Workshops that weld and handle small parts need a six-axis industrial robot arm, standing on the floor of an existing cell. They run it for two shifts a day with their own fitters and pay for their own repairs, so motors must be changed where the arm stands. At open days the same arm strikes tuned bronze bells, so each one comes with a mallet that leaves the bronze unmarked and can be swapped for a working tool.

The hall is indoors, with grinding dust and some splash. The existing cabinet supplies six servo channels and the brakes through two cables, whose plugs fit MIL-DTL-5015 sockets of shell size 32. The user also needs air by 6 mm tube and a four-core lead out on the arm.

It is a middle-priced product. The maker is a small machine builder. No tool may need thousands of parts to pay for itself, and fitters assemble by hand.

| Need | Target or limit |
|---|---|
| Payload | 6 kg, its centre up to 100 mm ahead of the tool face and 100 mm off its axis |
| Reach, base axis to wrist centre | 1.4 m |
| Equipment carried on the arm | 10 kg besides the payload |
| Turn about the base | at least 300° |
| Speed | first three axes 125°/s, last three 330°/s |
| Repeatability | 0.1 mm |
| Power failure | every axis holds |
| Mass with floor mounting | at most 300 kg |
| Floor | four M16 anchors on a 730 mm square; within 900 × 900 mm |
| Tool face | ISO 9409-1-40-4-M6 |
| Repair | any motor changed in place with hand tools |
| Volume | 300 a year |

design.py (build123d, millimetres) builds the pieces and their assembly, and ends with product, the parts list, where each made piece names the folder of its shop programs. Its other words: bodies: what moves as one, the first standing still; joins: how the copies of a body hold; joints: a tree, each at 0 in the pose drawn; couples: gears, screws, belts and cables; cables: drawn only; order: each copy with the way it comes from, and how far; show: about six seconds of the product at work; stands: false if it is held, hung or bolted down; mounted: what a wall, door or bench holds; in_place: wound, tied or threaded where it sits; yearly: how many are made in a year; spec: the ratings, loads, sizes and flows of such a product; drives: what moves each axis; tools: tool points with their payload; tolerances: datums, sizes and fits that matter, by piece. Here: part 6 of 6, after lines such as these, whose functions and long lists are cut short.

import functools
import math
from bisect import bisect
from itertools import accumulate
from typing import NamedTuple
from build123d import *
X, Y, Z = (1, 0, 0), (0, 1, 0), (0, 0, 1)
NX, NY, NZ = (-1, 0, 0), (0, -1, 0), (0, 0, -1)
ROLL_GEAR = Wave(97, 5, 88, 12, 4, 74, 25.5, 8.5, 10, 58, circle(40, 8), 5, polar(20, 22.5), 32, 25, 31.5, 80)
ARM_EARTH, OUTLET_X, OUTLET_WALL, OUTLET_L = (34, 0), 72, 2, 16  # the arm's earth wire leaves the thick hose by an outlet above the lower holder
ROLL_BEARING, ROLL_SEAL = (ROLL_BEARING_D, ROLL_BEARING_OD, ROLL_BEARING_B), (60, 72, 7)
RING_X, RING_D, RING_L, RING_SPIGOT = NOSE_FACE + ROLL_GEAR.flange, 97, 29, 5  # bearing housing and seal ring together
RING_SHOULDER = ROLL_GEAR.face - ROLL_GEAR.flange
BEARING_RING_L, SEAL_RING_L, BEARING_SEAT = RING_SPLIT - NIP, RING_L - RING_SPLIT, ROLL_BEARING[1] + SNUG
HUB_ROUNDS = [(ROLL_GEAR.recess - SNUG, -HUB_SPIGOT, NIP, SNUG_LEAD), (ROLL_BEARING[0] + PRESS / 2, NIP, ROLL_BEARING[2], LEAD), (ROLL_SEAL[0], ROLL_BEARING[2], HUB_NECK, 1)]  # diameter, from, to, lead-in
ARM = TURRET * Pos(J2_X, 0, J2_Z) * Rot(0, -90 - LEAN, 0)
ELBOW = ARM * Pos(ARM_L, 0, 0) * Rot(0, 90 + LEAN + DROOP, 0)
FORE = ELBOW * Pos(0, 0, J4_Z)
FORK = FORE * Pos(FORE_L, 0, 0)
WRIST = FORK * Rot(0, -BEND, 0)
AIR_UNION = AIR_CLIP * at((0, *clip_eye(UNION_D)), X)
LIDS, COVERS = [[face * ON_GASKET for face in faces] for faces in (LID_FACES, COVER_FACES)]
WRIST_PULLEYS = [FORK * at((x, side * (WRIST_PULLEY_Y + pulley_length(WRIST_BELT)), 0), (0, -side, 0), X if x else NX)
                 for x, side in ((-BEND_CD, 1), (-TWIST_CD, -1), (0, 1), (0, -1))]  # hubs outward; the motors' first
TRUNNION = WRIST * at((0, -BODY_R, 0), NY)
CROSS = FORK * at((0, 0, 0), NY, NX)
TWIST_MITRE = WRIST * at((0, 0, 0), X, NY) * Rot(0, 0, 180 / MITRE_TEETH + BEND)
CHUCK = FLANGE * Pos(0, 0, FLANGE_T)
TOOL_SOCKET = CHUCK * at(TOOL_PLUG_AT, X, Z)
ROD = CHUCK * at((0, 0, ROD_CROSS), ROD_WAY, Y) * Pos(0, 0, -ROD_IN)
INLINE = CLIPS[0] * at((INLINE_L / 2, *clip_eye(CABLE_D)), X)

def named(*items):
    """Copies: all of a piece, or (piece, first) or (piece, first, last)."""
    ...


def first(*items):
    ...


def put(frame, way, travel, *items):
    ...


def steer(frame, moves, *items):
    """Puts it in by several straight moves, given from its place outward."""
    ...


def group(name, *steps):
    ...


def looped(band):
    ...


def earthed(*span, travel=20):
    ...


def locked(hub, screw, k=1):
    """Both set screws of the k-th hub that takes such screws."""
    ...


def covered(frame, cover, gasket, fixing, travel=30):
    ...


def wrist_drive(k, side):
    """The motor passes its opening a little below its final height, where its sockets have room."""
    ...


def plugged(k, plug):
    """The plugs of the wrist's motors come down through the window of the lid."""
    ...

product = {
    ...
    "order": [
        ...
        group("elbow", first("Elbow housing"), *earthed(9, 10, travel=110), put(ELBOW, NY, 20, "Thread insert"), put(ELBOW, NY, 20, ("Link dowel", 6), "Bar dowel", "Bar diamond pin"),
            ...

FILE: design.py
              put(ELBOW, Z, 20, "Elbow cable clip"), put(INLINE, Z, 30, "Inline socket"), put(ELBOW, Z, 30, ("Elbow clip screw", 1)), put(INLINE, Z, 20, "Inline plug"),
              put(ELBOW, Y, 20, "Hose clip", "Air union clip"), put(AIR_UNION, Z, 40, "Air union"), put(ELBOW, Y, 30, ("Elbow clip screw", 2, 3))),
        put(ELBOW, Y, 80, "@elbow"), put(ARM, NY, 100, "Elbow output screw"), put(ARM, NY, 80, "Boss cap"), put(ARM, NY, 80, "Boss cap screw"),
        steer(ARM, [(-OUTLET_X, 0, 0), (0, -80, 0)], "Hose outlet"), put(ARM, NY, 80, ("Hose holder", 2, 3)), put(ARM, NY, 100, ("Holder screw", 3, 6)),
        put(FORE, X, 30, "Forearm tube"), put(FORE, X, 320, "Forearm screw"), put(FORE, X, 40, "Lead insert"),
        # The trunnion and the J6 reducer close the mitre gears' grease room with flange sealant.
        group("wrist", first("Wrist fork"), put(FORK, NX, 20, ("Link dowel", 8)), *earthed(11), group("wrist body", first("Wrist body"), put(WRIST, Y, 20, ("Output dowel", 2)), put(WRIST, Z, 20, ("Grease plug", 8))),
              put(FORK, X, 110, "@wrist body"), put(FORK, Y, 50, "Bend reducer housing", "Bend reducer output", "Bend reducer input"), put(FORK, Y, 40, "Bend case screw"),
              put(FORK, NY, 110, "Bend output screw"),
              group("twist gear", first("Twist reducer housing", "Twist reducer output", "Twist reducer input"), put(WRIST, NX, 40, "Mitre spacer"), put(WRIST, NX, 30, ("Mitre gear", 2)),
                    *locked(TWIST_MITRE, "Mitre set screw", 2)),
              put(WRIST, X, 70, "@twist gear"), put(WRIST, X, 40, "Twist case screw"),
              group("trunnion", first("Trunnion"), put(TRUNNION, NZ, 30, "Cheek bearing inner ring", "Cheek bearing outer ring"),
                    put(TRUNNION, NZ, 20, ("Shaft bearing inner ring", 1), ("Shaft bearing outer ring", 1)), put(TRUNNION, Z, 20, ("Shaft bearing inner ring", 2), ("Shaft bearing outer ring", 2)),
                    put(TRUNNION, NZ, 60, "Cross shaft"), put(TRUNNION, NZ, 30, ("Mitre gear", 1)), *locked(CROSS, "Mitre set screw")),
              put(TRUNNION, Z, 70, "@trunnion"), put(TRUNNION, Z, 50, "Trunnion screw"), put(TRUNNION, Z, 30, "Shim ring"),
              put(FORK, Y, 30, ("Driven pulley", 1)), put(FORK, NY, 30, ("Driven pulley", 2)), *[step for k in (3, 4) for step in locked(WRIST_PULLEYS[k - 1], "Pulley set screw", k)],
              *wrist_drive(1, 1), *wrist_drive(2, -1), looped("Bend belt"), looped("Twist belt"),
              *[step for k, cover in enumerate(COVERS, 1) for step in covered(cover, ("Wrist cover", k), ("Wrist cover gasket", k), ("Cover screw", 12 * k - 11, 12 * k))],
              put(FORK, Z, 20, "Wrist cable clip", "Index plate"), put(FORK, Z, 30, "Wrist clip screw", "Index screw"),
              group("tool flange", first("Tool flange"), put(WRIST, NX, 20, ("Output dowel", 3))), put(WRIST, X, 20, "@tool flange"), put(WRIST, X, 40, "Flange screw")),
        put(FORK, X, 30, "@wrist"), put(FORK, NX, 40, "Fork screw"), *[put(FORK, NX, 40, ("Fork side screw", k)) for k in range(1, 5)], *plugged(5, ("Power plug", 3)), *plugged(6, ("Power plug", 4)),
        *[step for k, lid in enumerate(LIDS, 1) for step in covered(lid, ("Wrist lid", k), ("Wrist lid gasket", k), ("Lid screw", 6 * k - 5, 6 * k))],
        group("mallet holder", first("Mallet holder"), put(WRIST, NX, 20, "Tool pin")), put(WRIST, X, 20, "@mallet holder"), put(WRIST, X, 110, "Tool screw"), put(ROD, Z, 40, "Mallet rod"), put(CHUCK, NY, 40, "Rod set screw"), put(ROD, Z, 30, "Mallet head"),
        put(TOOL_SOCKET, Z, 20, "Tool plug"), put(TOOL_SOCKET, Z, 30, "Tool plug screw"), {"put": named("Bracket tie"), "in_place": "tied"},
    ],
    "show": [{"move": {"J1": 25, "J2": 20, "J3": -45, "J5": 15}, "seconds": 0.9}, {"move": {"J5": -25}, "seconds": 0.25}, {"move": {"J5": 15}, "seconds": 0.25},
             {"move": {"J1": -30, "J2": 35, "J3": -35, "J4": 60, "J6": -180}, "seconds": 1.1}, {"move": {"J5": 55}, "seconds": 0.25}, {"move": {"J5": 15}, "seconds": 0.25},
             {"move": {"J1": 10, "J2": 55, "J3": -40, "J4": -45, "J6": 200}, "seconds": 1.2}, {"move": {"J5": 60}, "seconds": 0.25}, {"move": {"J5": 15}, "seconds": 0.25},
             {"move": {"J1": 0, "J2": 0, "J3": 0, "J4": 0, "J5": 0, "J6": 0}, "seconds": 1.3}],
    "tolerances": {"Bearing housing": {"general": "ISO 2768-mK", "datums": [[RING_D / 2 - 2, 0, 0], [ROLL_GEAR.body / 2, 0, 2]],
                                       "features": [{"at": [0, 0, z], "d": d, "size": "H6", "position": 0.01} for d, z in ((ROLL_GEAR.body, 2), (BEARING_SEAT, RING_SHOULDER + 2))]},
                   "Roll hub": {"general": "ISO 2768-mK", "datums": [[ROLL_SEAL[0] / 2 - 2, 0, ROLL_BEARING[2]], [ROLL_BEARING[0] / 2, 0, ROLL_BEARING[2] / 2]],
                                "features": [{"at": [0, 0, (low + high) / 2], "d": d, "size": size, "position": 0.01} for (d, low, high, lead), size in zip(HUB_ROUNDS, ("h5", [-0.008, 0.003]))]}},
    "stands": False, "mounted": ["Floor plate-1"],
    "spec": {"grams": 260000},
}
